**Kick-off: bedside table**

Our white bedroom range is traditional in style, with moulded edges and panelled sides. It has nothing to stand beside the bed. Customers ask for a place for a lamp, books within reach and some closed storage. We need a painted bedside table with an open shelf over two drawers. We plan 2,000 a year, delivered assembled.

**Size.** To suit our beds, the top must be 530 to 680 mm above the floor. The table may be at most 650 mm wide and reach at most 620 mm out from the wall, counting everything that sticks out. It must stand within 10 mm of a flat wall. Two people carry it upstairs, so 32 kg is the limit.

**Storage.** The open bay needs at least 150 mm of clear height. Each drawer needs at least 340 x 340 mm inside, 90 mm deep, and must open by at least 300 mm.

**Loads.** The top carries 50 kg, the shelf 10 kg and each drawer 10 kg, with no lasting deformation. A full drawer must open with 30 N or less. People will tug a drawer handle with 150 N, and lean on it with 150 N downwards. Neither may damage the table or tip it over, whichever drawers are open. With nobody touching it, it must stand unaided with both drawers fully open and full. It will also be dragged sideways by its top with the shelf and drawers full.

**Surroundings.** Heated bedrooms, dry in winter and damp in summer. The paint must not crack along the joints as the seasons change.

**Making.** Our joinery shop will build it in batches of a few hundred. It has stock cutters only, so no purpose-ground profiles. We can ask the owner for ten minutes' work on delivery, but no assembly.

---

**What could go wrong**

Static strength looks easy: 50 kg on a top this size is little for any board. Three other things will shape the design. Two full drawers pulled out try to tip a light cabinet. The seasons move wide pieces of wood and crack paint. And drawers set flush in a painted front show every error in their gaps.

**Stacking the height**

I set the drawer openings at 150 mm each, with a 16 mm rail between them. From the foot up, the case is then a 55 mm plinth, 316 mm of drawers and rail, a 16 mm waist moulding that hides the shelf edge, 166 mm of open bay and a 32 mm crown. That makes 585 mm. A 15 mm top and 4 mm glides bring it to 604 mm. The case is 500 wide and 520 deep. The top overhangs 37 mm at the front and sides and ends flush at the rear, as do the mouldings, so the table can stand against the wall.

**Sides that don't move**

A solid pine panel 434 mm wide would swell and shrink by about 3 mm over a year. It would have to float loose in its frame, and would show a bare line each winter. One 18 mm MDF sheet with a routed recess would save joints, but it is no lighter, at about 3.1 kg against 2.8 kg for a framed side. It also leaves round corners in the recess and a soft routed surface that soaks up paint.

I choose a frame of pine 30 mm thick round a 9 mm MDF panel, set back 6 mm. MDF moves only a fraction of a millimetre at this width, so the panel can be glued all round and keeps the side square. The stiles are 43 mm wide with one groove, 12 mm deep, that takes both the panel and the tongues of the side rails. Top, shelf and bottom are 15 mm MDF for the same reason.

Cross rails join the two sides, with two 6 x 30 mm dowels at each end. The shelf sits 14.8 mm deep in housings across all four stiles. Under 10 kg it sags about 0.3 mm (440 mm span, modulus 3,000 MPa). The top, with 500 N at mid-span, sees 500 x 440 / 4 over 20,900 mm³, or 2.6 MPa.

The front bay is open, so the back must stop the case leaning sideways. It is 6 mm plywood, screwed into rebates in the rear stiles. Dragging 61 kg at a friction of 0.4 takes 240 N at the top. That puts about 310 N along each stile, or some 80 N on each of its four screws.

**Drawers and tipping**

Wooden runners suit the style, but a full drawer weighs 14.1 kg, and at a friction of 0.35 it needs 48 N to move. That fails the 30 N limit, so I buy ball slides.

Full-extension slides would show the whole drawer. Tipping rules them out. Without its drawers and ballast, the case weighs about 20 kg, with its centre 0.275 m behind the front edge of the feet, which gives 54 Nm. Two full drawers pulled out 450 mm give about 56 Nm the other way, and the table falls over by itself. Three-quarter slides, 450 mm long with 340 mm of travel, bring that down to 25 Nm.

I also move the front feet forward. They sit under the front plinth, and touch the floor up to 15.5 mm ahead of the case. Under the stiles that edge would be about 4 mm behind the case front. The price is that the front load passes through glue between stile and plinth. If the table's own weight, all the rated loads and a 150 N push came on the front feet, each side would take 620 N over 27 x 55 mm, which is 0.4 MPa. Wood glue bears several MPa, so it has ample margin there.

A person leaning on an open drawer is worse. With both drawers out and full, 29 Nm is left. At 0.35 m, the knob tips the table at about 83 N, well short of 150 N. Stopping the drawers at 305 mm cuts their 25 Nm to 16 Nm and brings the knob in to 0.315 m, but that still allows only 121 N. A 2.5 kg steel bar behind the lower drawer adds 13 Nm. That leaves 51 Nm, and the knob takes about 162 N.

The margin is thin if the loads lie forward, so I add two nylon straps for the owner to screw to the wall. With both loads 100 mm ahead of the middle of their drawers and 150 N on the knob, they share about 27 N.

A plywood batten screwed across the back of each drawer makes the stop. It stands 10 mm past the drawer's sides and meets a pine block on each side panel, butted against the front stile. A 150 N tug puts 75 N on each end of the batten, and about 100 N on each of its outer screws, whose 10 mm in the plywood holds several hundred. The price is that a drawer comes out only with the back off.

**Holding the gaps**

The slides need 12.7 to 13.5 mm on each side. The panel lies 15 mm behind the opening, so plywood packers, faced to 14.8 mm, are let into the stiles and bring the slide seats flush. The drawer's front and back walls are 385.8 mm long and sit in rebates that leave 14 mm of each side, whatever the sheet measures. The box is therefore 413.8 mm wide in a 440 mm opening, with 13.1 mm a side.

If the visible face were also the box front, every slide error would show. I use a separate 18 mm MDF face on a 15 mm plywood box. Its screws pass through 7 mm holes, so it can shift 1.5 mm each way before tightening. The visible gaps are 3 mm, which leaves room for paint.

The knob's M4 screw goes right through to a thick washer inside the box. At 150 N the washer presses on the plywood at 2 MPa, and four dowels lying across the pull take about 38 N each.

**Making and assembly**

At 2,000 a year, sawing and routing suit everything made of wood. The mouldings are pine, since their long grain takes a clean profile, and their steps use stock radii of 3, 5 and 8 mm with no undercut. They are mitred at the front corners. Crown and plinth are also screwed from inside, so no fixing shows. Slides, knobs, straps, glides, dowels and screws are bought, as is the steel bar, cut and drilled.

Each side is glued up first, with its packers and stop blocks. Rails and shelf go into one side and the other side closes the case. Front plinth and crown follow, then their side lengths, the top, the bottom and the waist. The top's screws go in from below, with a short driver in the open bay. The case is painted, and the slides, steel bar and glides are fitted while the back is still off. The drawers go in next, and each gets its batten from behind. Back and straps follow. Last, the drawer faces are centred on shims and tightened.

**Check against the brief**

- Height 604 mm and width 574 mm: met.
- Reach from the wall 561.5 mm, including 4.5 mm for the straps and their screw heads: met, as is the 10 mm wall gap.
- Mass about 31 kg, with 22.6 kg for the case and 4.1 kg for each drawer: not shown yet, with only about 1 kg in hand for paint and denser board. The first table is to be weighed. If it is over 32 kg, the bottom must be thinner and the tipping sums redone.
- Open bay 166 mm under the crown: met.
- Drawer inside 428 x 384 x 104 mm, less under 5 mm at the screw heads: met. Travel 305 mm: met, though the rear 156 mm of the inside stays behind the case front.
- 50 kg on the top and 10 kg on the shelf: strength met by calculation, at 2.6 MPa or less against about 20 MPa for MDF. Creep isn't counted, so the lasting sag of both, and of the drawer bottoms, is to be measured. 10 kg in each drawer: strength met by calculation, on slides rated at 45 kg a pair. At mid-span it puts 3.7 MPa on the 6 mm bottom (98 x 384 / 4 over 2,570 mm³), and plywood takes 20 MPa or more.
- Opening force: to be tested. It depends on the bought slides and their rubber hold-in stops.
- 150 N tug on a knob: the washer, dowels and stop battens hold by calculation; a drawer jerked open against its stops is to be tested. Tipping: met by calculation with the straps fitted. Free-standing with both drawers out and full, a tug on the upper knob, 0.3 m up, tips the table at about 170 N (51 / 0.3), but at only 150 N once both loads lie about 30 mm forward.
- 150 N down on a knob: met by calculation only if the straps are on, and to be tested. Free-standing with both drawers out and full, the table takes about 162 N (51 Nm / 0.315 m) with the loads spread evenly. Both loads 20 mm ahead of the middle of their drawers use up the margin (47 Nm / 0.315 m), so the straps must still be fitted.
- Damage from that push: the slides hold by calculation, still to be tested. With the drawer full, about 85 Nm comes on the 139 mm of slide still overlapping, or 610 N at each end of the overlap. The slides' rated 45 kg makes about 75 Nm on 104 mm at their own full travel, or 720 N. A 25 kg pair would allow only 400 N. The drawer face isn't shown to hold: only the grip of its screws in their 7 mm holes stops it dropping 1.5 mm. If it slips in the test, it must be pinned by screws in close holes after centring.
- Standing unaided with both drawers out and full: met, with 51 Nm in hand. Even both loads right against the drawer fronts, 214 mm ahead of the middle, would use up only 42 Nm.
- Dragging sideways: low screw loads, but on plain nylon glides, at a friction of 0.4, the table would be on the point of tipping before it slides (240 N at 0.6 m against 600 N at 0.235 m). The glides therefore have PTFE faces: at a friction of 0.3, 108 Nm stands against 141 Nm. To be tested, on carpet too, where 4 mm glides may sink until the plinth drags.
- Paint at the joints: to be tested through a dry and a damp spell.
- Stock cutters: met, with only straight cuts and radii of 1.5, 3, 5, 8 and 10 mm.
- Owner's work: two straps to screw to the wall, to be timed.

**Open points**

The tests named above, and the weighing, hold up its release.

design.py (build123d, millimetres) builds the pieces and their assembly, and ends with product, the parts list, where each made piece names the folder of its shop programs. Its other words: bodies: what moves as one, the first standing still; joins: how the copies of a body hold; joints: a tree, each at 0 in the pose drawn; holds_by: the pair that keeps a setting, or hand, or load; stops: copies that meet at the end of a range; order: each copy with the way it comes from, and how far; show: about six seconds of the product at work; carries: the load of its use; yearly: how many are made in a year; spec: the ratings, loads, sizes and flows of such a product.

FILE: design.py
"""Painted bedside table: an open shelf over two inset drawers. The front faces -x."""
from build123d import *


# Case; heights count from the foot of the stiles
DEPTH, CASE_H = 520, 585
WIDTH = 500
STILE_W, STILE_R, EASE = 43, 3, 1.5
STILE_T, RECESS, PANEL_T = 30, 6, 9
BOARD_T, PLY_T = 15, 6  # shelf, bottom and drawer walls; back and drawer bottoms
GROOVE_D, REBATE_W = 12, 20
PLAY, EDGE_PLAY, END_PLAY = 0.2, 0.5, 1  # across a groove, beside a board, at a groove's floor
PLY_PLAY = 0.7  # room for plywood that runs over its nominal thickness
CROSS_H, DIVIDER_H = 30, 16
PACKER_H, PACKER_R, PACKER_IN = 45, 5, 24  # each end reaches past the panel's groove to a routed seat
GLIDE_D, GLIDE_H, GLIDE_IN, GLIDE_WEB = 16, 4, 11, 3
STRAP_L, STRAP_W, STRAP_T = 200, 20, 1.5  # anti-tip straps, whose free ends the owner screws to the wall

# Top and mouldings; from its narrow edge a profile runs nose, cove, lip
TOP_T, OVERHANG, STEP_W, STEP_H, THUMB_R = 15, 37, 12, 3, 10
CROWN = dict(h=32, out=30, nose_out=12, nose_h=19, nose_r=5, cove_r=8, lip_r=5)
PLINTH = dict(h=55, out=17, nose_out=8, nose_h=7, nose_r=3, cove_r=3, lip_r=5)
WAIST_Z, WAIST_H, WAIST_OUT = 371, 16, 12

# Knob
KNOB_D, KNOB_L, RIM_R, DOME_H, NECK_D = 30, 29, 1.5, 6, 8
FOOT_D, FOOT_H = 14, 1.5
THREAD_D, THREAD_L, KNOB_HOLE = 4, 14, 4.5  # M4 x 0.7

# Drawers, on side-mounted ball slides with holes on the 32 mm pitch, the first 35 from the front
FACE_T, GAP = 18, 3
FLOAT_D = 7  # oversize holes in the inner front let the face shift 1.5 each way, to even its gaps
BOX_H, FLOOR_UP, FLOOR_IN = 120, 10, 6
SIDE_WEB = 14  # left by the rebates in a side, so that the box's width is the same from any sheet
SLIDE_L, SLIDE_H, SLIDE_WEB, STOP_L, STROKE = 450, 35, 2, 6, 340
SLIDE_T = 13.1  # the middle of the 12.7 to 13.5 side space that the slide takes up
SET_BACK, FIRST_HOLE, SLIDE_XS = 2, 35, (-192, 0, 192)

# Against tipping: a batten behind each drawer meets blocks on the side panels, and a steel bar weighs down the rear
TRAVEL = 305
BLOCK_T, BLOCK_H, BLOCK_UP = 25, 20, 35
BALLAST_D, BALLAST_L, BALLAST_IN = 30, 360, 17

# 6 x 30 dowels, 3.5 mm wood screws, 4 mm washer-head screws and the knob's screw
DOWEL_D, DOWEL_L, DOWEL_IN, DOWEL_OUT = 6, 30, 12, 20  # holes in a face and in an end
SCREW_D, CLEAR_D, HEAD_D, PILOT_D = 3.5, 4, 7, 2.5
PILOT_L, LONG_PILOT_L, DEEP_PILOT_L = 11, 14, 22
SCREWS = {"Slide screw": 12, "Glide screw": 20, "Back screw": 25, "Case screw": 40, "Front screw": 50}
FLANGED_D, FLANGED_L, FLANGED_HOLE, FLANGE_D, FLANGE_H = 4, 28, 4.5, 12, 3  # for drawer faces and straps
KNOB_SCREW_L, WASHER_D, WASHER_T = 45, 12, 1.6  # DIN 7349 thick washer, which bridges the oversize hole
RAIL_DOWELS, BOX_DOWELS = (10, 27), (-32, 32)
BOARD_PLACES, RAIL_PLACES, BACK_ZS, SCREW_DOWN = (-160, 0, 160), (-110, 110), (70, 210, 350, 490), 10
FACE_SCREWS = [(y, z) for y in (-144, 144) for z in (-24, 24)]

RIM_Z = KNOB_L - DOME_H - RIM_R
FRONT, REAR = -DEPTH / 2, DEPTH / 2 - PLY_T
INNER_W, SPAN = WIDTH - 2 * STILE_T, DEPTH - 2 * STILE_W
RAIL_W, RAIL_L = STILE_W - PLY_T, SPAN + 2 * (GROOVE_D - END_PLAY)
PANEL_IN, PANEL_Z = RECESS + PANEL_T, PLINTH["h"] - GROOVE_D + END_PLAY
PANEL_H = CASE_H - CROWN["h"] + GROOVE_D - END_PLAY - PANEL_Z
PACKER_L, PACKER_T = SPAN + 2 * (PACKER_IN - PLAY), STILE_T - PANEL_IN - PLAY
SHELF_Z, BOTTOM_Z = WAIST_Z + WAIST_H - BOARD_T, PLINTH["h"] - BOARD_T
SHELF_W, BOTTOM_W, BOARD_REAR = WIDTH - 2 * (PANEL_IN + PLAY), INNER_W - 2 * EDGE_PLAY, REAR - EDGE_PLAY
BACK_W, BACK_H = INNER_W + 2 * (REBATE_W - EDGE_PLAY), CASE_H - EDGE_PLAY
CROSS_ZS = (BOTTOM_Z, CASE_H)
CROWN["screw_z"], PLINTH["screw_z"] = SCREW_DOWN, BOTTOM_Z - SCREW_DOWN
OPENING, DIVIDER_Z = (WAIST_Z - PLINTH["h"] - DIVIDER_H) / 2, (WAIST_Z + PLINTH["h"]) / 2
DRAWER_ZS = (WAIST_Z - OPENING / 2, PLINTH["h"] + OPENING / 2)
FACE_W, FACE_H = INNER_W - 2 * GAP, OPENING - 2 * GAP
BOX_L = 2 * (SET_BACK + FIRST_HOLE - SLIDE_XS[0])
BOX_X, BOX_W = FRONT + FACE_T + BOX_L / 2, INNER_W - 2 * SLIDE_T
END_W, END_X, FLOOR_Z = BOX_W - 2 * SIDE_WEB, (BOX_L - BOARD_T) / 2, FLOOR_UP - BOX_H / 2
FLOOR_L, FLOOR_W = (size - 2 * (BOARD_T - FLOOR_IN + END_PLAY) for size in (BOX_L, BOX_W))
FLOOR_GROOVE, SIDE_REBATE = (FLOOR_Z, FLOOR_Z + PLY_T + PLY_PLAY), BOARD_T + PLY_PLAY
BOARD_SCREWS = [(x, y, 0) for x in (FRONT + RAIL_W / 2, REAR - RAIL_W / 2) for y in BOARD_PLACES]
BACK_SCREWS = [(PLY_T, s * (INNER_W + REBATE_W) / 2, z) for s in (-1, 1) for z in BACK_ZS]
BACK_SCREWS += [(PLY_T, y, BOTTOM_Z - SCREW_DOWN) for y in RAIL_PLACES]
STRAP_SCREWS = [(PLY_T, y, CASE_H - SCREW_DOWN) for y in RAIL_PLACES]
FRONT_GLIDES = [(s * INNER_W / 2, -PLINTH["out"] / 2, 0) for s in (-1, 1)]  # under the plinth, against tipping
SIDE_DOWELS = [(x, BOARD_T, z) for x in (-END_X, END_X) for z in BOX_DOWELS]
BLOCK_XS = (FRONT + STILE_W, BOX_X + BOX_L / 2 - TRAVEL)
BATTEN_SCREWS = [(BOARD_T, y, 0) for y in BOARD_PLACES]
BALLAST_X = BOARD_REAR - BALLAST_IN

X, Y, Z = Vector(1, 0, 0), Vector(0, 1, 0), Vector(0, 0, 1)
LOW, HIGH = (Align.CENTER, Align.CENTER, Align.MIN), (Align.CENTER, Align.CENTER, Align.MAX)
CUT = Mode.SUBTRACT


def about(size):
    return -size / 2, size / 2


def mouths(points, out):
    """Places on a face, each with its z axis pointing out of the wood."""
    return [Plane(point, z_dir=out).location for point in points]


def block(xs, ys, zs, mode=Mode.ADD):
    with Locations((sum(xs) / 2, sum(ys) / 2, sum(zs) / 2)):
        Box(xs[1] - xs[0], ys[1] - ys[0], zs[1] - zs[0], mode=mode)


def bore(points, out, d, depth):
    with Locations(mouths(points, out)):
        Cylinder(d / 2, depth, align=HIGH, mode=CUT)


def countersink(points, out, depth):
    with Locations(mouths(points, out)):
        CounterSinkHole(CLEAR_D / 2, HEAD_D / 2, depth, 90)


def mitre(length, ends):
    """Cuts a moulding that stands out toward -y at 45 degrees through the case's corners, or square."""
    for end in (-1, 1):
        split(bisect_by=Plane((end * length / 2, 0, 0), z_dir=(-end, -(end in ends), 0)))


def stile_dowels(rear):
    heights = [z - CROSS_H / 2 for z in CROSS_ZS] + ([] if rear else [DIVIDER_Z])
    return [(x + rear * PLY_T, STILE_T, z) for z in heights for x in RAIL_DOWELS]


def make_stile(rear, hand):
    """x runs from the case's corner toward the panel, y from the outer face inward."""
    with BuildPart() as stile:
        with BuildSketch() as section:
            Rectangle(STILE_W, STILE_T, align=Align.MIN)
            fillet(section.vertices().sort_by_distance((STILE_W, 0))[0], STILE_R)
            corner_side = section.vertices().group_by(Axis.X)[0].sort_by(Axis.Y)
            fillet(corner_side[:1] if rear else corner_side, EASE)
        extrude(amount=CASE_H)
        block((STILE_W - GROOVE_D, STILE_W), (RECESS, PANEL_IN + PLAY), (0, CASE_H), CUT)
        block((0, STILE_W), (PANEL_IN, STILE_T), (SHELF_Z, SHELF_Z + BOARD_T + PLAY), CUT)
        with BuildSketch(Plane.XZ.offset(-STILE_T)):  # housings for the packers
            with Locations([(STILE_W, z) for z in DRAWER_ZS]):
                RectangleRounded(2 * PACKER_IN, PACKER_H + PLAY, PACKER_R)
        extrude(amount=PACKER_T, mode=CUT)
        if rear:
            block((0, PLY_T), (STILE_T - REBATE_W, STILE_T), (0, CASE_H), CUT)
            bore([(PLY_T, STILE_T - REBATE_W / 2, z) for z in BACK_ZS], -X, PILOT_D, DEEP_PILOT_L)
            bore([(GLIDE_IN + PLY_T, STILE_T / 2, 0)], -Z, PILOT_D, DEEP_PILOT_L)
        bore(stile_dowels(rear), Y, DOWEL_D, DOWEL_IN)
        if hand < 0:
            mirror(about=Plane.XZ, mode=Mode.REPLACE)
    return stile.part


def make_side_rail(moulding):
    """Lies behind its moulding; the grooved edge is up."""
    h = moulding["h"]
    with BuildPart() as rail:
        block(about(SPAN), (0, STILE_T), (0, h))
        block(about(RAIL_L), (RECESS, PANEL_IN), (0, h))
        block(about(RAIL_L), (RECESS, PANEL_IN + PLAY), (h - GROOVE_D, h), CUT)
        countersink([(x, STILE_T, moulding["screw_z"]) for x in RAIL_PLACES], Y, STILE_T)
    return rail.part


def make_side_panel():
    with BuildPart() as panel:
        block(about(RAIL_L), (0, PANEL_T), (0, PANEL_H))
    return panel.part


def make_packer():
    with BuildPart() as packer:
        with BuildSketch(Plane.XZ):
            RectangleRounded(PACKER_L, PACKER_H, PACKER_R)
        extrude(amount=PACKER_T)
        bore([(BOX_X + x, 0, 0) for x in SLIDE_XS], Y, PILOT_D, PACKER_T)
    return packer.part


def rail_dowels(h, end):
    return [(x, end * INNER_W / 2, -h / 2) for x in RAIL_DOWELS]


def make_rail(h):
    with BuildPart() as rail:
        block((0, RAIL_W), about(INNER_W), (-h, 0))
        for end in (-1, 1):
            bore(rail_dowels(h, end), Y * end, DOWEL_D, DOWEL_OUT)
    return rail.part


def make_cross_rail(rear):
    with BuildPart() as rail:
        add(make_rail(CROSS_H))
        countersink([(RAIL_W / 2, y, -CROSS_H) for y in BOARD_PLACES], -Z, CROSS_H)
        if rear:
            bore([(0, y, -SCREW_DOWN) for y in RAIL_PLACES], -X, PILOT_D, DEEP_PILOT_L)
        else:
            countersink([(RAIL_W, y, -SCREW_DOWN) for y in RAIL_PLACES], X, RAIL_W)
    return rail.part


def make_shelf():
    with BuildPart() as shelf:
        block((FRONT, BOARD_REAR), about(SHELF_W), (0, BOARD_T))
    return shelf.part


def make_bottom():
    with BuildPart() as bottom:
        block((FRONT, BOARD_REAR), about(BOTTOM_W), (0, BOARD_T))
        bore([(BALLAST_X, y, BOARD_T) for y in RAIL_PLACES], Z, PILOT_D, PILOT_L)
        bore(BOARD_SCREWS, -Z, PILOT_D, PILOT_L)
    return bottom.part


def make_back():
    with BuildPart() as back:
        block((0, PLY_T), about(BACK_W), (0, BACK_H))
        countersink(BACK_SCREWS, X, PLY_T)
        bore(STRAP_SCREWS, X, FLANGED_HOLE, PLY_T)
    return back.part


def make_top():
    def moulded_edges(level):
        return top.edges().group_by(Axis.Z)[level].sort_by(Axis.X)[:-1]

    with BuildPart() as top:
        block((FRONT - OVERHANG, -FRONT), about(WIDTH + 2 * OVERHANG), (0, TOP_T - STEP_H))
        fillet(moulded_edges(-1), THUMB_R)
        fillet(moulded_edges(0), EASE)
        field = OVERHANG - STEP_W
        block((FRONT - field, -FRONT), about(WIDTH + 2 * field), (TOP_T - STEP_H, TOP_T))
        fillet(moulded_edges(-1), EASE)
        bore(BOARD_SCREWS, -Z, PILOT_D, PILOT_L)
    return top.part


def make_moulding(m, length, ends):
    """Crown or plinth, standing on its wide edge; ends lists the mitred ones."""
    step = m["h"] - m["nose_h"]
    nose, cove, lip = (-m["nose_out"], m["h"]), (-m["nose_out"], step), (-m["out"], step)
    with BuildPart() as moulding:
        with BuildSketch(Plane.YZ) as profile:
            Polygon((0, 0), (0, m["h"]), nose, cove, lip, (-m["out"], 0), align=None)
            for corner, r in ((nose, m["nose_r"]), (cove, m["cove_r"]), (lip, m["lip_r"])):
                fillet(profile.vertices().sort_by_distance(corner)[0], r)
        extrude(amount=length, both=True)
        mitre(length, ends)
        bore([(x, 0, m["screw_z"]) for x in RAIL_PLACES], Y, PILOT_D, LONG_PILOT_L if len(ends) == 2 else PILOT_L)
    return moulding.part


def make_front_plinth():
    with BuildPart() as plinth:
        add(make_moulding(PLINTH, WIDTH, [-1, 1]))
        bore(FRONT_GLIDES, -Z, PILOT_D, DEEP_PILOT_L)
    return plinth.part


def make_waist(length, ends):
    with BuildPart() as waist:
        block(about(2 * length), (-WAIST_OUT, 0), about(WAIST_H))
        fillet(waist.edges().filter_by(Axis.X).group_by(Axis.Y)[0], EASE)
        mitre(length, ends)
        if len(ends) == 1:  # a side length reaches between the stiles to the panel
            block(about(SPAN - EDGE_PLAY), (0, RECESS), about(WAIST_H))
            roots = waist.edges().filter_by(Axis.Z).filter_by_position(Axis.Y, 0, 0)
            fillet(roots.filter_by_position(Axis.X, *about(SPAN)), STILE_R)
    return waist.part


def make_drawer_face():
    with BuildPart() as face:
        block((-FACE_T, 0), about(FACE_W), about(FACE_H))
        fillet(face.faces().sort_by(Axis.X)[0].edges(), EASE)
        bore([(0, 0, 0)], X, KNOB_HOLE, FACE_T)
        bore([(0, y, z) for y, z in FACE_SCREWS], X, PILOT_D, LONG_PILOT_L)
    return face.part


def make_drawer_side():
    with BuildPart() as side:
        block(about(BOX_L), (0, BOARD_T), about(BOX_H))
        fillet(side.edges().filter_by(Axis.X).group_by(Axis.Z)[-1], EASE)
        block(about(BOX_L), (BOARD_T - FLOOR_IN, BOARD_T), FLOOR_GROOVE, CUT)
        for x in (-BOX_L / 2, BOX_L / 2 - SIDE_REBATE):
            block((x, x + SIDE_REBATE), (SIDE_WEB, BOARD_T), about(BOX_H), CUT)
        bore(SIDE_DOWELS, Y, DOWEL_D, DOWEL_IN)
        bore([(x, 0, 0) for x in SLIDE_XS], -Y, PILOT_D, PILOT_L)
    return side.part


def end_dowels(end):
    return [(BOARD_T / 2, end * END_W / 2, z) for z in BOX_DOWELS]


def make_drawer_end(front):
    with BuildPart() as wall:
        block((0, BOARD_T), about(END_W), about(BOX_H))
        fillet(wall.edges().group_by(Axis.Z)[-1].sort_by(Axis.X)[-1], EASE)
        block((BOARD_T - FLOOR_IN, BOARD_T), about(END_W), FLOOR_GROOVE, CUT)
        for end in (-1, 1):
            bore(end_dowels(end), Y * end, DOWEL_D, DOWEL_OUT)
        if front:
            bore([(BOARD_T, y, z) for y, z in [(0, 0), *FACE_SCREWS]], X, FLOAT_D, BOARD_T)
        else:
            bore([(0, y, BLOCK_UP) for y in BOARD_PLACES], -X, PILOT_D, PILOT_L)
    return wall.part


def make_drawer_bottom():
    with BuildPart() as floor:
        Box(FLOOR_L, FLOOR_W, PLY_T, align=LOW)
    return floor.part


def make_stop_block():
    with BuildPart() as stop:
        block(BLOCK_XS, about(BLOCK_T), about(BLOCK_H))
    return stop.part


def make_stop_batten():
    with BuildPart() as batten:
        block((0, BOARD_T), about(FACE_W), about(BLOCK_H))
        countersink(BATTEN_SCREWS, X, BOARD_T)
    return batten.part


# Bought parts
SLIDE_FRONT = SET_BACK - BOX_L / 2
STOP_X = SLIDE_FRONT + SLIDE_L - STOP_L
LUG_X = STOP_X - STOP_L - STROKE


def make_knob():
    flat_r, rim_under, rim_top = KNOB_D / 2 - RIM_R, RIM_Z - RIM_R, RIM_Z + RIM_R
    neck = (NECK_D / 2, rim_under - flat_r + NECK_D / 2)
    shoulder = (flat_r / 3, KNOB_L - DOME_H / 3)
    with BuildPart() as knob:
        with BuildSketch(Plane.XZ):
            with BuildLine():
                Polyline((0, KNOB_L), (0, 0), (FOOT_D / 2, 0), (FOOT_D / 2, FOOT_H))
                TangentArc(neck, (FOOT_D / 2, FOOT_H), tangent=(0, -1))
                TangentArc(neck, (flat_r, rim_under), tangent=(0, 1))
                TangentArc((flat_r, rim_under), (flat_r, rim_top), tangent=(1, 0))
                TangentArc((flat_r, rim_top), shoulder, tangent=(-1, 0))
                TangentArc((0, KNOB_L), shoulder, tangent=(1, 0))
            make_face()
        revolve(axis=Axis.Z)
        bore([(0, 0, 0)], -Z, THREAD_D, THREAD_L)
    return knob.part


def slide_holes(y, out):
    with Locations(mouths([(x, y, 0) for x in SLIDE_XS], out)):
        CounterSinkHole(CLEAR_D / 2, HEAD_D / 2, SLIDE_WEB, 90)


def make_slide_channel():
    with BuildPart() as channel:
        with BuildSketch(Plane.YZ.offset(SLIDE_FRONT)):
            RectangleRounded(11, SLIDE_H, 3, align=(Align.MIN, Align.CENTER))
            with Locations((SLIDE_WEB, 0)):
                RectangleRounded(7.8, SLIDE_H - 2.4, 2, align=(Align.MIN, Align.CENTER), mode=CUT)
                Rectangle(SLIDE_T, 26, align=(Align.MIN, Align.CENTER), mode=CUT)
        extrude(amount=SLIDE_L)
        block((STOP_X, STOP_X + STOP_L), (SLIDE_WEB, 9), about(26))  # rubber hold-in stop as a plain block
        block((LUG_X - STOP_L, LUG_X), (SLIDE_WEB, 7), about(8))  # lug for the catch
        slide_holes(SLIDE_WEB, Y)
    return channel.part


def make_slide_runner():
    with BuildPart() as runner:  # with its two rows of balls as plain ribs
        with BuildSketch(Plane.YZ.offset(SLIDE_FRONT)):
            with Locations((SLIDE_WEB + 0.1, 0)):
                RectangleRounded(7.6, SLIDE_H - 2.6, 2, align=(Align.MIN, Align.CENTER))
            with Locations((SLIDE_T, 0)):
                RectangleRounded(8, 24, 2, align=(Align.MAX, Align.CENTER))
            Rectangle(SLIDE_T - SLIDE_WEB, 21, align=(Align.MIN, Align.CENTER), mode=CUT)
        extrude(amount=SLIDE_L - STOP_L)
        block((STOP_X - STOP_L, STOP_X), (5, SLIDE_T), about(8))  # sprung release catch as a plain block
        slide_holes(SLIDE_T - SLIDE_WEB, -Y)
    return runner.part


def make_wood_screw(length):
    r, point = SCREW_D / 2, 1.2 * SCREW_D
    with BuildPart() as screw:
        with BuildSketch(Plane.XZ):
            Polygon((0, 0), (0, -length), (0.15, -length), (r, point - length), (r, -r), (2 * r, 0), align=None)
        revolve(axis=Axis.Z)
    return screw.part


def make_flanged_screw():
    r, point = FLANGED_D / 2, 1.2 * FLANGED_D
    with BuildPart() as screw:
        with BuildSketch(Plane.XZ):
            Polygon((0, FLANGE_H), (0, -FLANGED_L), (0.15, -FLANGED_L), (r, point - FLANGED_L), (r, 0),
                    (FLANGE_D / 2, 0), (FLANGE_D / 2, 1), (2 * r, 1), (1.5 * r, FLANGE_H), align=None)
        revolve(axis=Axis.Z)
    return screw.part


def make_knob_screw():
    with BuildPart() as screw:
        Cylinder(THREAD_D, 3.1, align=LOW)
        fillet(screw.edges().sort_by(Axis.Z)[-1], 1.7)
        Cylinder(THREAD_D / 2, KNOB_SCREW_L, align=HIGH)
    return screw.part


def make_washer():
    with BuildPart() as washer:
        Cylinder(WASHER_D / 2, WASHER_T, align=LOW)
        Hole(2.15)
    return washer.part


def make_dowel():
    with BuildPart() as dowel:
        with Locations((0, 0, -DOWEL_IN)):
            Cylinder((DOWEL_D - 0.05) / 2, DOWEL_L, align=LOW)
        chamfer(dowel.edges().filter_by(GeomType.CIRCLE), 0.8)
    return dowel.part


def make_glide():
    with BuildPart() as glide:
        Cylinder(GLIDE_D / 2, GLIDE_H, align=LOW)
        fillet(glide.edges().sort_by(Axis.Z)[-1], 1)
        countersink([(0, 0, GLIDE_WEB)], Z, GLIDE_WEB)
    return glide.part


def make_ballast():
    with BuildPart() as ballast:
        block(about(BALLAST_D), about(BALLAST_L), (0, BALLAST_D))
        countersink([(0, y, BALLAST_D) for y in RAIL_PLACES], Z, BALLAST_D)
    return ballast.part

def make_strap():
    with BuildPart() as strap:  # hangs from its screw as delivered; its eyelets as plain holes
        block((0, STRAP_T), about(STRAP_W), (STRAP_W / 2 - STRAP_L, STRAP_W / 2))
        bore([(STRAP_T, 0, z) for z in (0, STRAP_W - STRAP_L)], X, FLANGED_HOLE, STRAP_T)
    return strap.part


# Places; pairs run right then left, lower then upper rail, upper then lower drawer
HALF_TURN, FLIP, UPSIDE_DOWN = Rot(0, 0, 180), Rot(180, 0, 0), Rot(0, 180, 0)
CASE = Pos(0, 0, GLIDE_H)
SIDES = [CASE * turn * Pos(0, -WIDTH / 2, 0) for turn in (Rot(), HALF_TURN)]
FACE = CASE * Pos(FRONT, 0, 0) * Rot(0, 0, -90)
CROWN_UP, WAIST_UP = Pos(0, 0, CASE_H) * UPSIDE_DOWN, Pos(0, 0, WAIST_Z + WAIST_H / 2)
FRONT_STILES = [CASE * Pos(FRONT, y, 0) for y in about(WIDTH)]
REAR_STILES = [CASE * Pos(-FRONT, y, 0) * HALF_TURN for y in about(WIDTH)]
FRONT_RAILS = [CASE * Pos(FRONT, 0, z) for z in CROSS_ZS]
REAR_RAILS = [CASE * Pos(REAR, 0, z) * HALF_TURN for z in CROSS_ZS]
BACK = CASE * Pos(REAR, 0, 0)
STRAPS = [BACK * Pos(point) for point in STRAP_SCREWS]
DIVIDER = CASE * Pos(FRONT, 0, DIVIDER_Z + DIVIDER_H / 2)
PACKERS = [CASE * Pos(0, 0, z) * turn * Pos(0, -INNER_W / 2, 0) for z in DRAWER_ZS for turn in (Rot(), FLIP)]
SLIDES = [packer * Pos(BOX_X, 0, 0) for packer in PACKERS]
DRAWERS = [CASE * Pos(BOX_X, 0, z) for z in DRAWER_ZS]
BOX_FRONTS = [drawer * Pos(-BOX_L / 2, 0, 0) for drawer in DRAWERS]
BOX_SIDES = [drawer * turn * Pos(0, -BOX_W / 2, 0) for drawer in DRAWERS for turn in (Rot(), HALF_TURN)]
STOP_BATTENS = [drawer * Pos(BOX_L / 2, 0, BLOCK_UP) for drawer in DRAWERS]
STOP_BLOCKS = [CASE * Pos(0, y, z + BLOCK_UP) for z in DRAWER_ZS for y in about(WIDTH - 2 * PANEL_IN - BLOCK_T)]
BALLAST = CASE * Pos(BALLAST_X, 0, PLINTH["h"])


def spread(places, points, out):
    return [place * mouth for place in places for mouth in mouths(points, out)]


CASE_DOWELS = [(FRONT + x, z) for x, _, z in stile_dowels(False)] + [(-FRONT - x, z) for x, _, z in stile_dowels(True)]
DOWELS = [at for end in (-1, 1) for at in spread([CASE], [(x, end * INNER_W / 2, z) for x, z in CASE_DOWELS], -Y * end)]
DOWELS += spread(BOX_SIDES, SIDE_DOWELS, Y)

SLIDE_SCREWS = spread(SLIDES, [(x, SLIDE_WEB, 0) for x in SLIDE_XS], Y)
SLIDE_SCREWS += spread(SLIDES, [(x, SLIDE_T - SLIDE_WEB, 0) for x in SLIDE_XS], -Y)
CASE_SCREWS = spread(SIDES, [(x, STILE_T, z - SCREW_DOWN) for z in CROSS_ZS for x in RAIL_PLACES], Y)
CASE_SCREWS += spread([CASE * Pos(0, 0, z - CROSS_H) for z in CROSS_ZS], BOARD_SCREWS, -Z)
CASE_SCREWS += spread([BALLAST], [(0, y, BALLAST_D) for y in RAIL_PLACES], Z)
FRONT_SCREWS = spread(FRONT_RAILS, [(RAIL_W, y, -SCREW_DOWN) for y in RAIL_PLACES], X)
GLIDES = spread([FACE], FRONT_GLIDES, -Z) + spread([CASE], [(REAR - GLIDE_IN, y, 0) for y in about(WIDTH - STILE_T)], -Z)

if __name__ == "__main__":
    upper_rail, lower_rail, panel = make_side_rail(CROWN), make_side_rail(PLINTH), make_side_panel()
    front_rail, rear_rail, packer = make_cross_rail(False), make_cross_rail(True), make_packer()
    waist_side, face, knob = make_waist(DEPTH, [-1]), make_drawer_face(), make_knob()
    box_side, box_front, box_back = make_drawer_side(), make_drawer_end(True), make_drawer_end(False)
    box_floor, channel, runner = make_drawer_bottom(), make_slide_channel(), make_slide_runner()
    dowel, glide, washer, knob_screw = make_dowel(), make_glide(), make_washer(), make_knob_screw()
    strap, flanged_screw = make_strap(), make_flanged_screw()
    stop_block, stop_batten = make_stop_block(), make_stop_batten()
    screw = {name: make_wood_screw(length) for name, length in SCREWS.items()}
    assembly = Compound(children=[
        FRONT_STILES[0] * make_stile(False, 1),  # Front right stile-1
        FRONT_STILES[1] * make_stile(False, -1),  # Front left stile-1
        REAR_STILES[0] * make_stile(True, -1),  # Rear right stile-1
        REAR_STILES[1] * make_stile(True, 1),  # Rear left stile-1
        *[at * CROWN_UP * upper_rail for at in SIDES],  # Upper side rail
        *[at * lower_rail for at in SIDES],  # Lower side rail
        *[at * Pos(0, RECESS, PANEL_Z) * panel for at in SIDES],  # Side panel
        *[at * packer for at in PACKERS],  # Slide packer
        *[at * stop_block for at in STOP_BLOCKS],  # Stop block
        *[at * front_rail for at in FRONT_RAILS],  # Front cross rail
        *[at * rear_rail for at in REAR_RAILS],  # Rear cross rail
        DIVIDER * make_rail(DIVIDER_H),  # Drawer rail-1
        CASE * Pos(0, 0, SHELF_Z) * make_shelf(),  # Shelf-1
        CASE * Pos(0, 0, BOTTOM_Z) * make_bottom(),  # Bottom-1
        BALLAST * make_ballast(),  # Ballast-1
        BACK * make_back(),  # Back-1
        CASE * Pos(0, 0, CASE_H) * make_top(),  # Top-1
        FACE * CROWN_UP * make_moulding(CROWN, WIDTH, [-1, 1]),  # Front crown-1
        SIDES[0] * CROWN_UP * make_moulding(CROWN, DEPTH, [1]),  # Right crown-1
        SIDES[1] * CROWN_UP * make_moulding(CROWN, DEPTH, [-1]),  # Left crown-1
        FACE * make_front_plinth(),  # Front plinth-1
        SIDES[0] * make_moulding(PLINTH, DEPTH, [-1]),  # Right plinth-1
        SIDES[1] * make_moulding(PLINTH, DEPTH, [1]),  # Left plinth-1
        FACE * WAIST_UP * make_waist(WIDTH, [-1, 1]),  # Front waist-1
        SIDES[0] * WAIST_UP * waist_side,  # Side waist-1
        SIDES[1] * WAIST_UP * UPSIDE_DOWN * waist_side,  # Side waist-2
        *[at * face for at in BOX_FRONTS],  # Drawer face
        *[at * box_front for at in BOX_FRONTS],  # Drawer front
        *[at * HALF_TURN * Pos(-BOX_L / 2, 0, 0) * box_back for at in DRAWERS],  # Drawer back
        *[at * box_side for at in BOX_SIDES],  # Drawer side
        *[at * Pos(0, 0, FLOOR_Z) * box_floor for at in DRAWERS],  # Drawer bottom
        *[at * stop_batten for at in STOP_BATTENS],  # Stop batten
        *[at * knob for at in spread(BOX_FRONTS, [(-FACE_T, 0, 0)], -X)],  # Knob
        *[at * washer for at in spread(BOX_FRONTS, [(BOARD_T, 0, 0)], X)],  # Washer
        *[at * knob_screw for at in spread(BOX_FRONTS, [(BOARD_T + WASHER_T, 0, 0)], X)],  # Knob screw
        *[at * channel for at in SLIDES],  # Slide channel
        *[at * runner for at in SLIDES],  # Slide runner
        *[at * dowel for at in DOWELS],  # Dowel
        *[at * screw["Slide screw"] for at in SLIDE_SCREWS],  # Slide screw
        *[at * screw["Case screw"] for at in CASE_SCREWS],  # Case screw
        *[at * screw["Front screw"] for at in FRONT_SCREWS],  # Front screw
        *[at * screw["Back screw"] for at in spread([BACK], BACK_SCREWS, X) + spread(STOP_BATTENS, BATTEN_SCREWS, X)],  # Back screw
        *[at * flanged_screw for at in spread(BOX_FRONTS, [(BOARD_T, *p) for p in FACE_SCREWS], X)],  # Face screw
        *[at * glide for at in GLIDES],  # Glide
        *[at * Pos(0, 0, GLIDE_WEB) * screw["Glide screw"] for at in GLIDES],  # Glide screw
        *[at * strap for at in STRAPS],  # Wall strap
        *[at * flanged_screw for at in spread(STRAPS, [(STRAP_T, 0, 0)], X)],  # Strap screw
    ])


def copies(name, first, count=1):
    return [f"{name}-{n}" for n in range(first, first + count)]


def put(names, way, travel):
    return {"put": names if isinstance(names, list) else [names], "from": list(way), "travel": travel}


def put_inside(names, way, travel, out):
    """Brought into the case from its open side, out, and then across to its place."""
    return {"put": names, "path": [list(way * travel), list(out * DEPTH)]}


def moulding_screws(name, first, inward):
    """The plinth's two are reached from below, the crown's from above."""
    return [put_inside(copies(name, first + n, 2), inward, 60, out) for n, out in ((0, -Z), (2, Z))]


def glue(one, *others):
    return [[one, other, "glue"] for other in others]


WHITE = "white paint"
SLIDE = f"ball-bearing drawer slide {SLIDE_L} x {SLIDE_H}, three-quarter extension, 45 kg a pair, with hold-in stop and release catch"
MADE = {
    ("pine", WHITE): ["Front right stile", "Front left stile", "Rear right stile", "Rear left stile", "Upper side rail",
                      "Lower side rail", "Front cross rail", "Rear cross rail", "Drawer rail", "Front crown", "Right crown",
                      "Left crown", "Front plinth", "Right plinth", "Left plinth", "Front waist", "Side waist",
                      "Stop block"],
    ("MDF", WHITE): ["Side panel", "Shelf", "Bottom", "Top", "Drawer face"],
    ("plywood", WHITE): ["Back", "Slide packer"],
    ("plywood", "plywood"): ["Drawer front", "Drawer back", "Drawer side", "Drawer bottom", "Stop batten"],
}
pieces = {name: {"folder": name.lower().replace(" ", "_"), "material": material, "finish": finish}
          for (material, finish), names in MADE.items() for name in names}
pieces |= {name: {"bought": f"WOOD {SCREW_D}x{length}"} for name, length in SCREWS.items()}
pieces |= {name: {"bought": f"washer-head wood screw {FLANGED_D} x {FLANGED_L}", "material": "cold-heading steel C10C", "finish": "zinc steel",
                  "threads": [{"male": True, "d": FLANGED_D, "pitch": -1.8, "from": [0, 0, 0], "to": [0, 0, -FLANGED_L]}]}
           for name in ("Face screw", "Strap screw")}
pieces |= {
    "Knob": {"bought": f"die-cast cabinet knob {KNOB_D} x {KNOB_L}, M{THREAD_D}, dark bronze finish", "material": "zinc", "finish": "#2e2a28 paint",
             "threads": [{"male": False, "d": THREAD_D, "pitch": 0.7, "from": [0, 0, 0], "to": [0, 0, THREAD_L]}]},
    "Wall strap": {"bought": f"anti-tip furniture strap, nylon webbing {STRAP_W} x {STRAP_L} with two eyelets, wall screw and plug",
                   "material": "fabric", "finish": "white fabric"},
    "Knob screw": {"bought": f"ISO7045 M4x{KNOB_SCREW_L}"},
    "Washer": {"bought": f"thick washer DIN 7349, 4.3 x {WASHER_D} x {WASHER_T}", "material": "mild steel S235", "finish": "zinc steel"},
    "Dowel": {"bought": f"fluted beech dowel {DOWEL_D} x {DOWEL_L}", "material": "beech", "finish": "beech"},
    "Glide": {"bought": f"screw-on furniture glide {GLIDE_D} x {GLIDE_H}, PTFE-faced", "material": "PA6", "finish": "dark grey plastic"},
    "Ballast": {"bought": f"square steel bar {BALLAST_D} x {BALLAST_D} x {BALLAST_L}, with two countersunk holes",
                "material": "mild steel S235", "finish": "zinc steel"},
    "Slide channel": {"bought": SLIDE, "material": "steel DC01", "finish": "zinc steel", "grams": 260},
    "Slide runner": {"bought": SLIDE, "material": "steel DC01", "finish": "zinc steel", "grams": 190},
}

joins, order, bodies = [], [], {"case": []}
CROSS_RAILS = [*copies("Front cross rail", 1, 2), "Drawer rail-1", *copies("Rear cross rail", 1, 2)]
HANDS = (("Right", Y), ("Left", -Y))
for i, (hand, inward) in enumerate(HANDS):
    front, rear = f"Front {hand.lower()} stile-1", f"Rear {hand.lower()} stile-1"
    upper, lower, sheet, waist = (f"{name}-{i + 1}" for name in ("Upper side rail", "Lower side rail", "Side panel", "Side waist"))
    packers, dowels = [f"Slide packer-{i + n}" for n in (1, 3)], copies("Dowel", 10 * i + 1, 10)
    blocks = [f"Stop block-{i + n}" for n in (1, 3)]
    joins += glue(sheet, *blocks) + glue(front, *blocks)
    for stile in (front, rear):
        joins += glue(stile, upper, lower, sheet, waist, *packers, "Shelf-1", f"{hand} crown-1", f"{hand} plinth-1")
    joins += glue(sheet, upper, lower, waist, *packers, "Shelf-1") + glue(front, "Front crown-1", "Front waist-1", "Front plinth-1")
    joins += glue(upper, f"{hand} crown-1", "Top-1") + glue(lower, f"{hand} plinth-1")
    joins += [[f"{hand} crown-1", "Front crown-1", "glue"], [f"{hand} plinth-1", "Front plinth-1", "glue"], [waist, "Front waist-1", "glue"]]
    for n, name in enumerate(dowels):
        joins += glue(name, CROSS_RAILS[n // 2], rear if "Rear" in CROSS_RAILS[n // 2] else front)
    order.append({"group": f"{hand} side", "steps": [
        {"put": [sheet]}, put(upper, Z, 20), put(lower, -Z, 20), put(front, -X, 20), put(rear, X, 20),
        put(packers + blocks + dowels, inward, 20)]})
joins += glue("Front waist-1", "Shelf-1") + glue("Front plinth-1", "Front cross rail-1") + glue("Front crown-1", "Front cross rail-2")
joins += glue("Top-1", "Front cross rail-2", "Rear cross rail-2")
order += [{"put": ["@Right side"]}, put([*CROSS_RAILS, "Shelf-1"], Y, 30), put("@Left side", Y, 30),
          put(["Front crown-1", "Front plinth-1"], -X, 40), *moulding_screws("Front screw", 1, X)]
for i, (hand, inward) in enumerate(HANDS):
    order += [put([f"{hand} crown-1", f"{hand} plinth-1"], -inward, 40), *moulding_screws("Case screw", 4 * i + 1, inward)]
order += [put("Top-1", Z, 20), put(copies("Case screw", 15, 6), -Z, 45), put("Bottom-1", X, DEPTH + 10),
          put(copies("Case screw", 9, 6), -Z, 45), put("Front waist-1", -X, 30), put("Side waist-1", -Y, 30), put("Side waist-2", Y, 30)]
for i, (hand, inward) in enumerate(HANDS):  # the slides go into the painted case while its back is still off
    order += [put_inside([f"Slide channel-{i + n}" for n in (1, 3)], inward, 20, X),
              put_inside(copies("Slide screw", 3 * i + 1, 3) + copies("Slide screw", 3 * i + 7, 3), inward, 25, X)]
order += [put_inside(["Ballast-1"], Z, 20, X), put_inside(copies("Case screw", 21, 2), Z, 60, X),
          put(copies("Glide", 1, 4), -Z, 20), put(copies("Glide screw", 1, 4), -Z, 25)]

DRAWER_NAMES = ("upper drawer", "lower drawer")
SLIDE_PAIRS = [[f"Slide runner-{n}", f"Slide channel-{n}"] for n in (1, 3)]
STOP_PAIRS = [["Stop batten-1", "Stop block-1"], ["Stop batten-2", "Stop block-3"]]
for i, drawer in enumerate(DRAWER_NAMES):
    front, back, floor = (f"Drawer {name}-{i + 1}" for name in ("front", "back", "bottom"))
    steps = [{"put": [floor]}, put(front, -X, 15), put(back, X, 15)]
    joins += glue(floor, front, back)
    for k, (hand, inward) in enumerate(HANDS):
        n = 2 * i + k
        wall, dowels = f"Drawer side-{n + 1}", copies("Dowel", 21 + 4 * n, 4)
        joins += glue(wall, front, back, floor)
        for m, name in enumerate(dowels):
            joins += glue(name, wall, front if m // 2 == k else back)
        steps += [put(dowels, -inward, 25), put(wall, -inward, 20), put(f"Slide runner-{n + 1}", -inward, 15),
                  put(copies("Slide screw", 13 + 3 * n, 3), -inward, 25)]
    # the face's screws are left snug, and tightened once it has been centred in its opening on shims
    steps += [put(f"Drawer face-{i + 1}", -X, 20), put(copies("Face screw", 4 * i + 1, 4), X, 30), put(f"Washer-{i + 1}", X, 10),
              put(f"Knob screw-{i + 1}", X, 50), put(f"Knob-{i + 1}", -X, 20)]
    batten, batten_screws = f"Stop batten-{i + 1}", copies("Back screw", 3 * i + 11, 3)
    bodies[drawer] = [name for step in steps for name in step["put"]] + [batten, *batten_screws]
    # each slide is parted for fitting; its catch springs over the lug as the drawer goes in
    order += [{"group": drawer, "steps": steps}, put(f"@{drawer}", -X, DEPTH), put(batten, X, 60), put(batten_screws, X, 60)]
order += [put("Back-1", X, 20), put(copies("Back screw", 1, 10), X, 20), put(copies("Wall strap", 1, 2), X, 20),
          put(copies("Strap screw", 1, 2), X, 30)]

product = {
    "name": "Two-drawer bedside table",
    "yearly": 2000,
    "pieces": pieces,
    "bodies": bodies,
    "joins": joins,
    # a drawer is held only when shut; it comes out once the back and its batten are off and both catches are pressed
    "joints": [{"name": drawer, "type": "slide", "on": "case", "moves": drawer, "at": list(at.position), "axis": [-1, 0, 0],
                "range": [0, TRAVEL], "holds_by": pair} for drawer, at, pair in zip(DRAWER_NAMES, DRAWERS, SLIDE_PAIRS)],
    # the left side stops with the right one, which alone is named
    "stops": [{"joint": drawer, "at": at, "between": pair} for at, pairs in ((0, SLIDE_PAIRS), (TRAVEL, STOP_PAIRS))
              for drawer, pair in zip(DRAWER_NAMES, pairs)],
    "order": order,
    "show": [{"move": {drawer: to}, "seconds": 1.5} for drawer in DRAWER_NAMES for to in (TRAVEL, 0)],
    "carries": [{"on": ["Top-1"], "newtons": 500}, {"on": ["Shelf-1"], "newtons": 100},
                {"on": ["Drawer bottom-1"], "newtons": 100}, {"on": ["Drawer bottom-2"], "newtons": 100}],
    "spec": {"size": [DEPTH + OVERHANG + STRAP_T + FLANGE_H, WIDTH + 2 * OVERHANG, GLIDE_H + CASE_H + TOP_T],
             "loads": [{"on": "Knob-1", "newtons": 150, "way": way} for way in ([-1, 0, 0], [0, 0, -1])]},
}
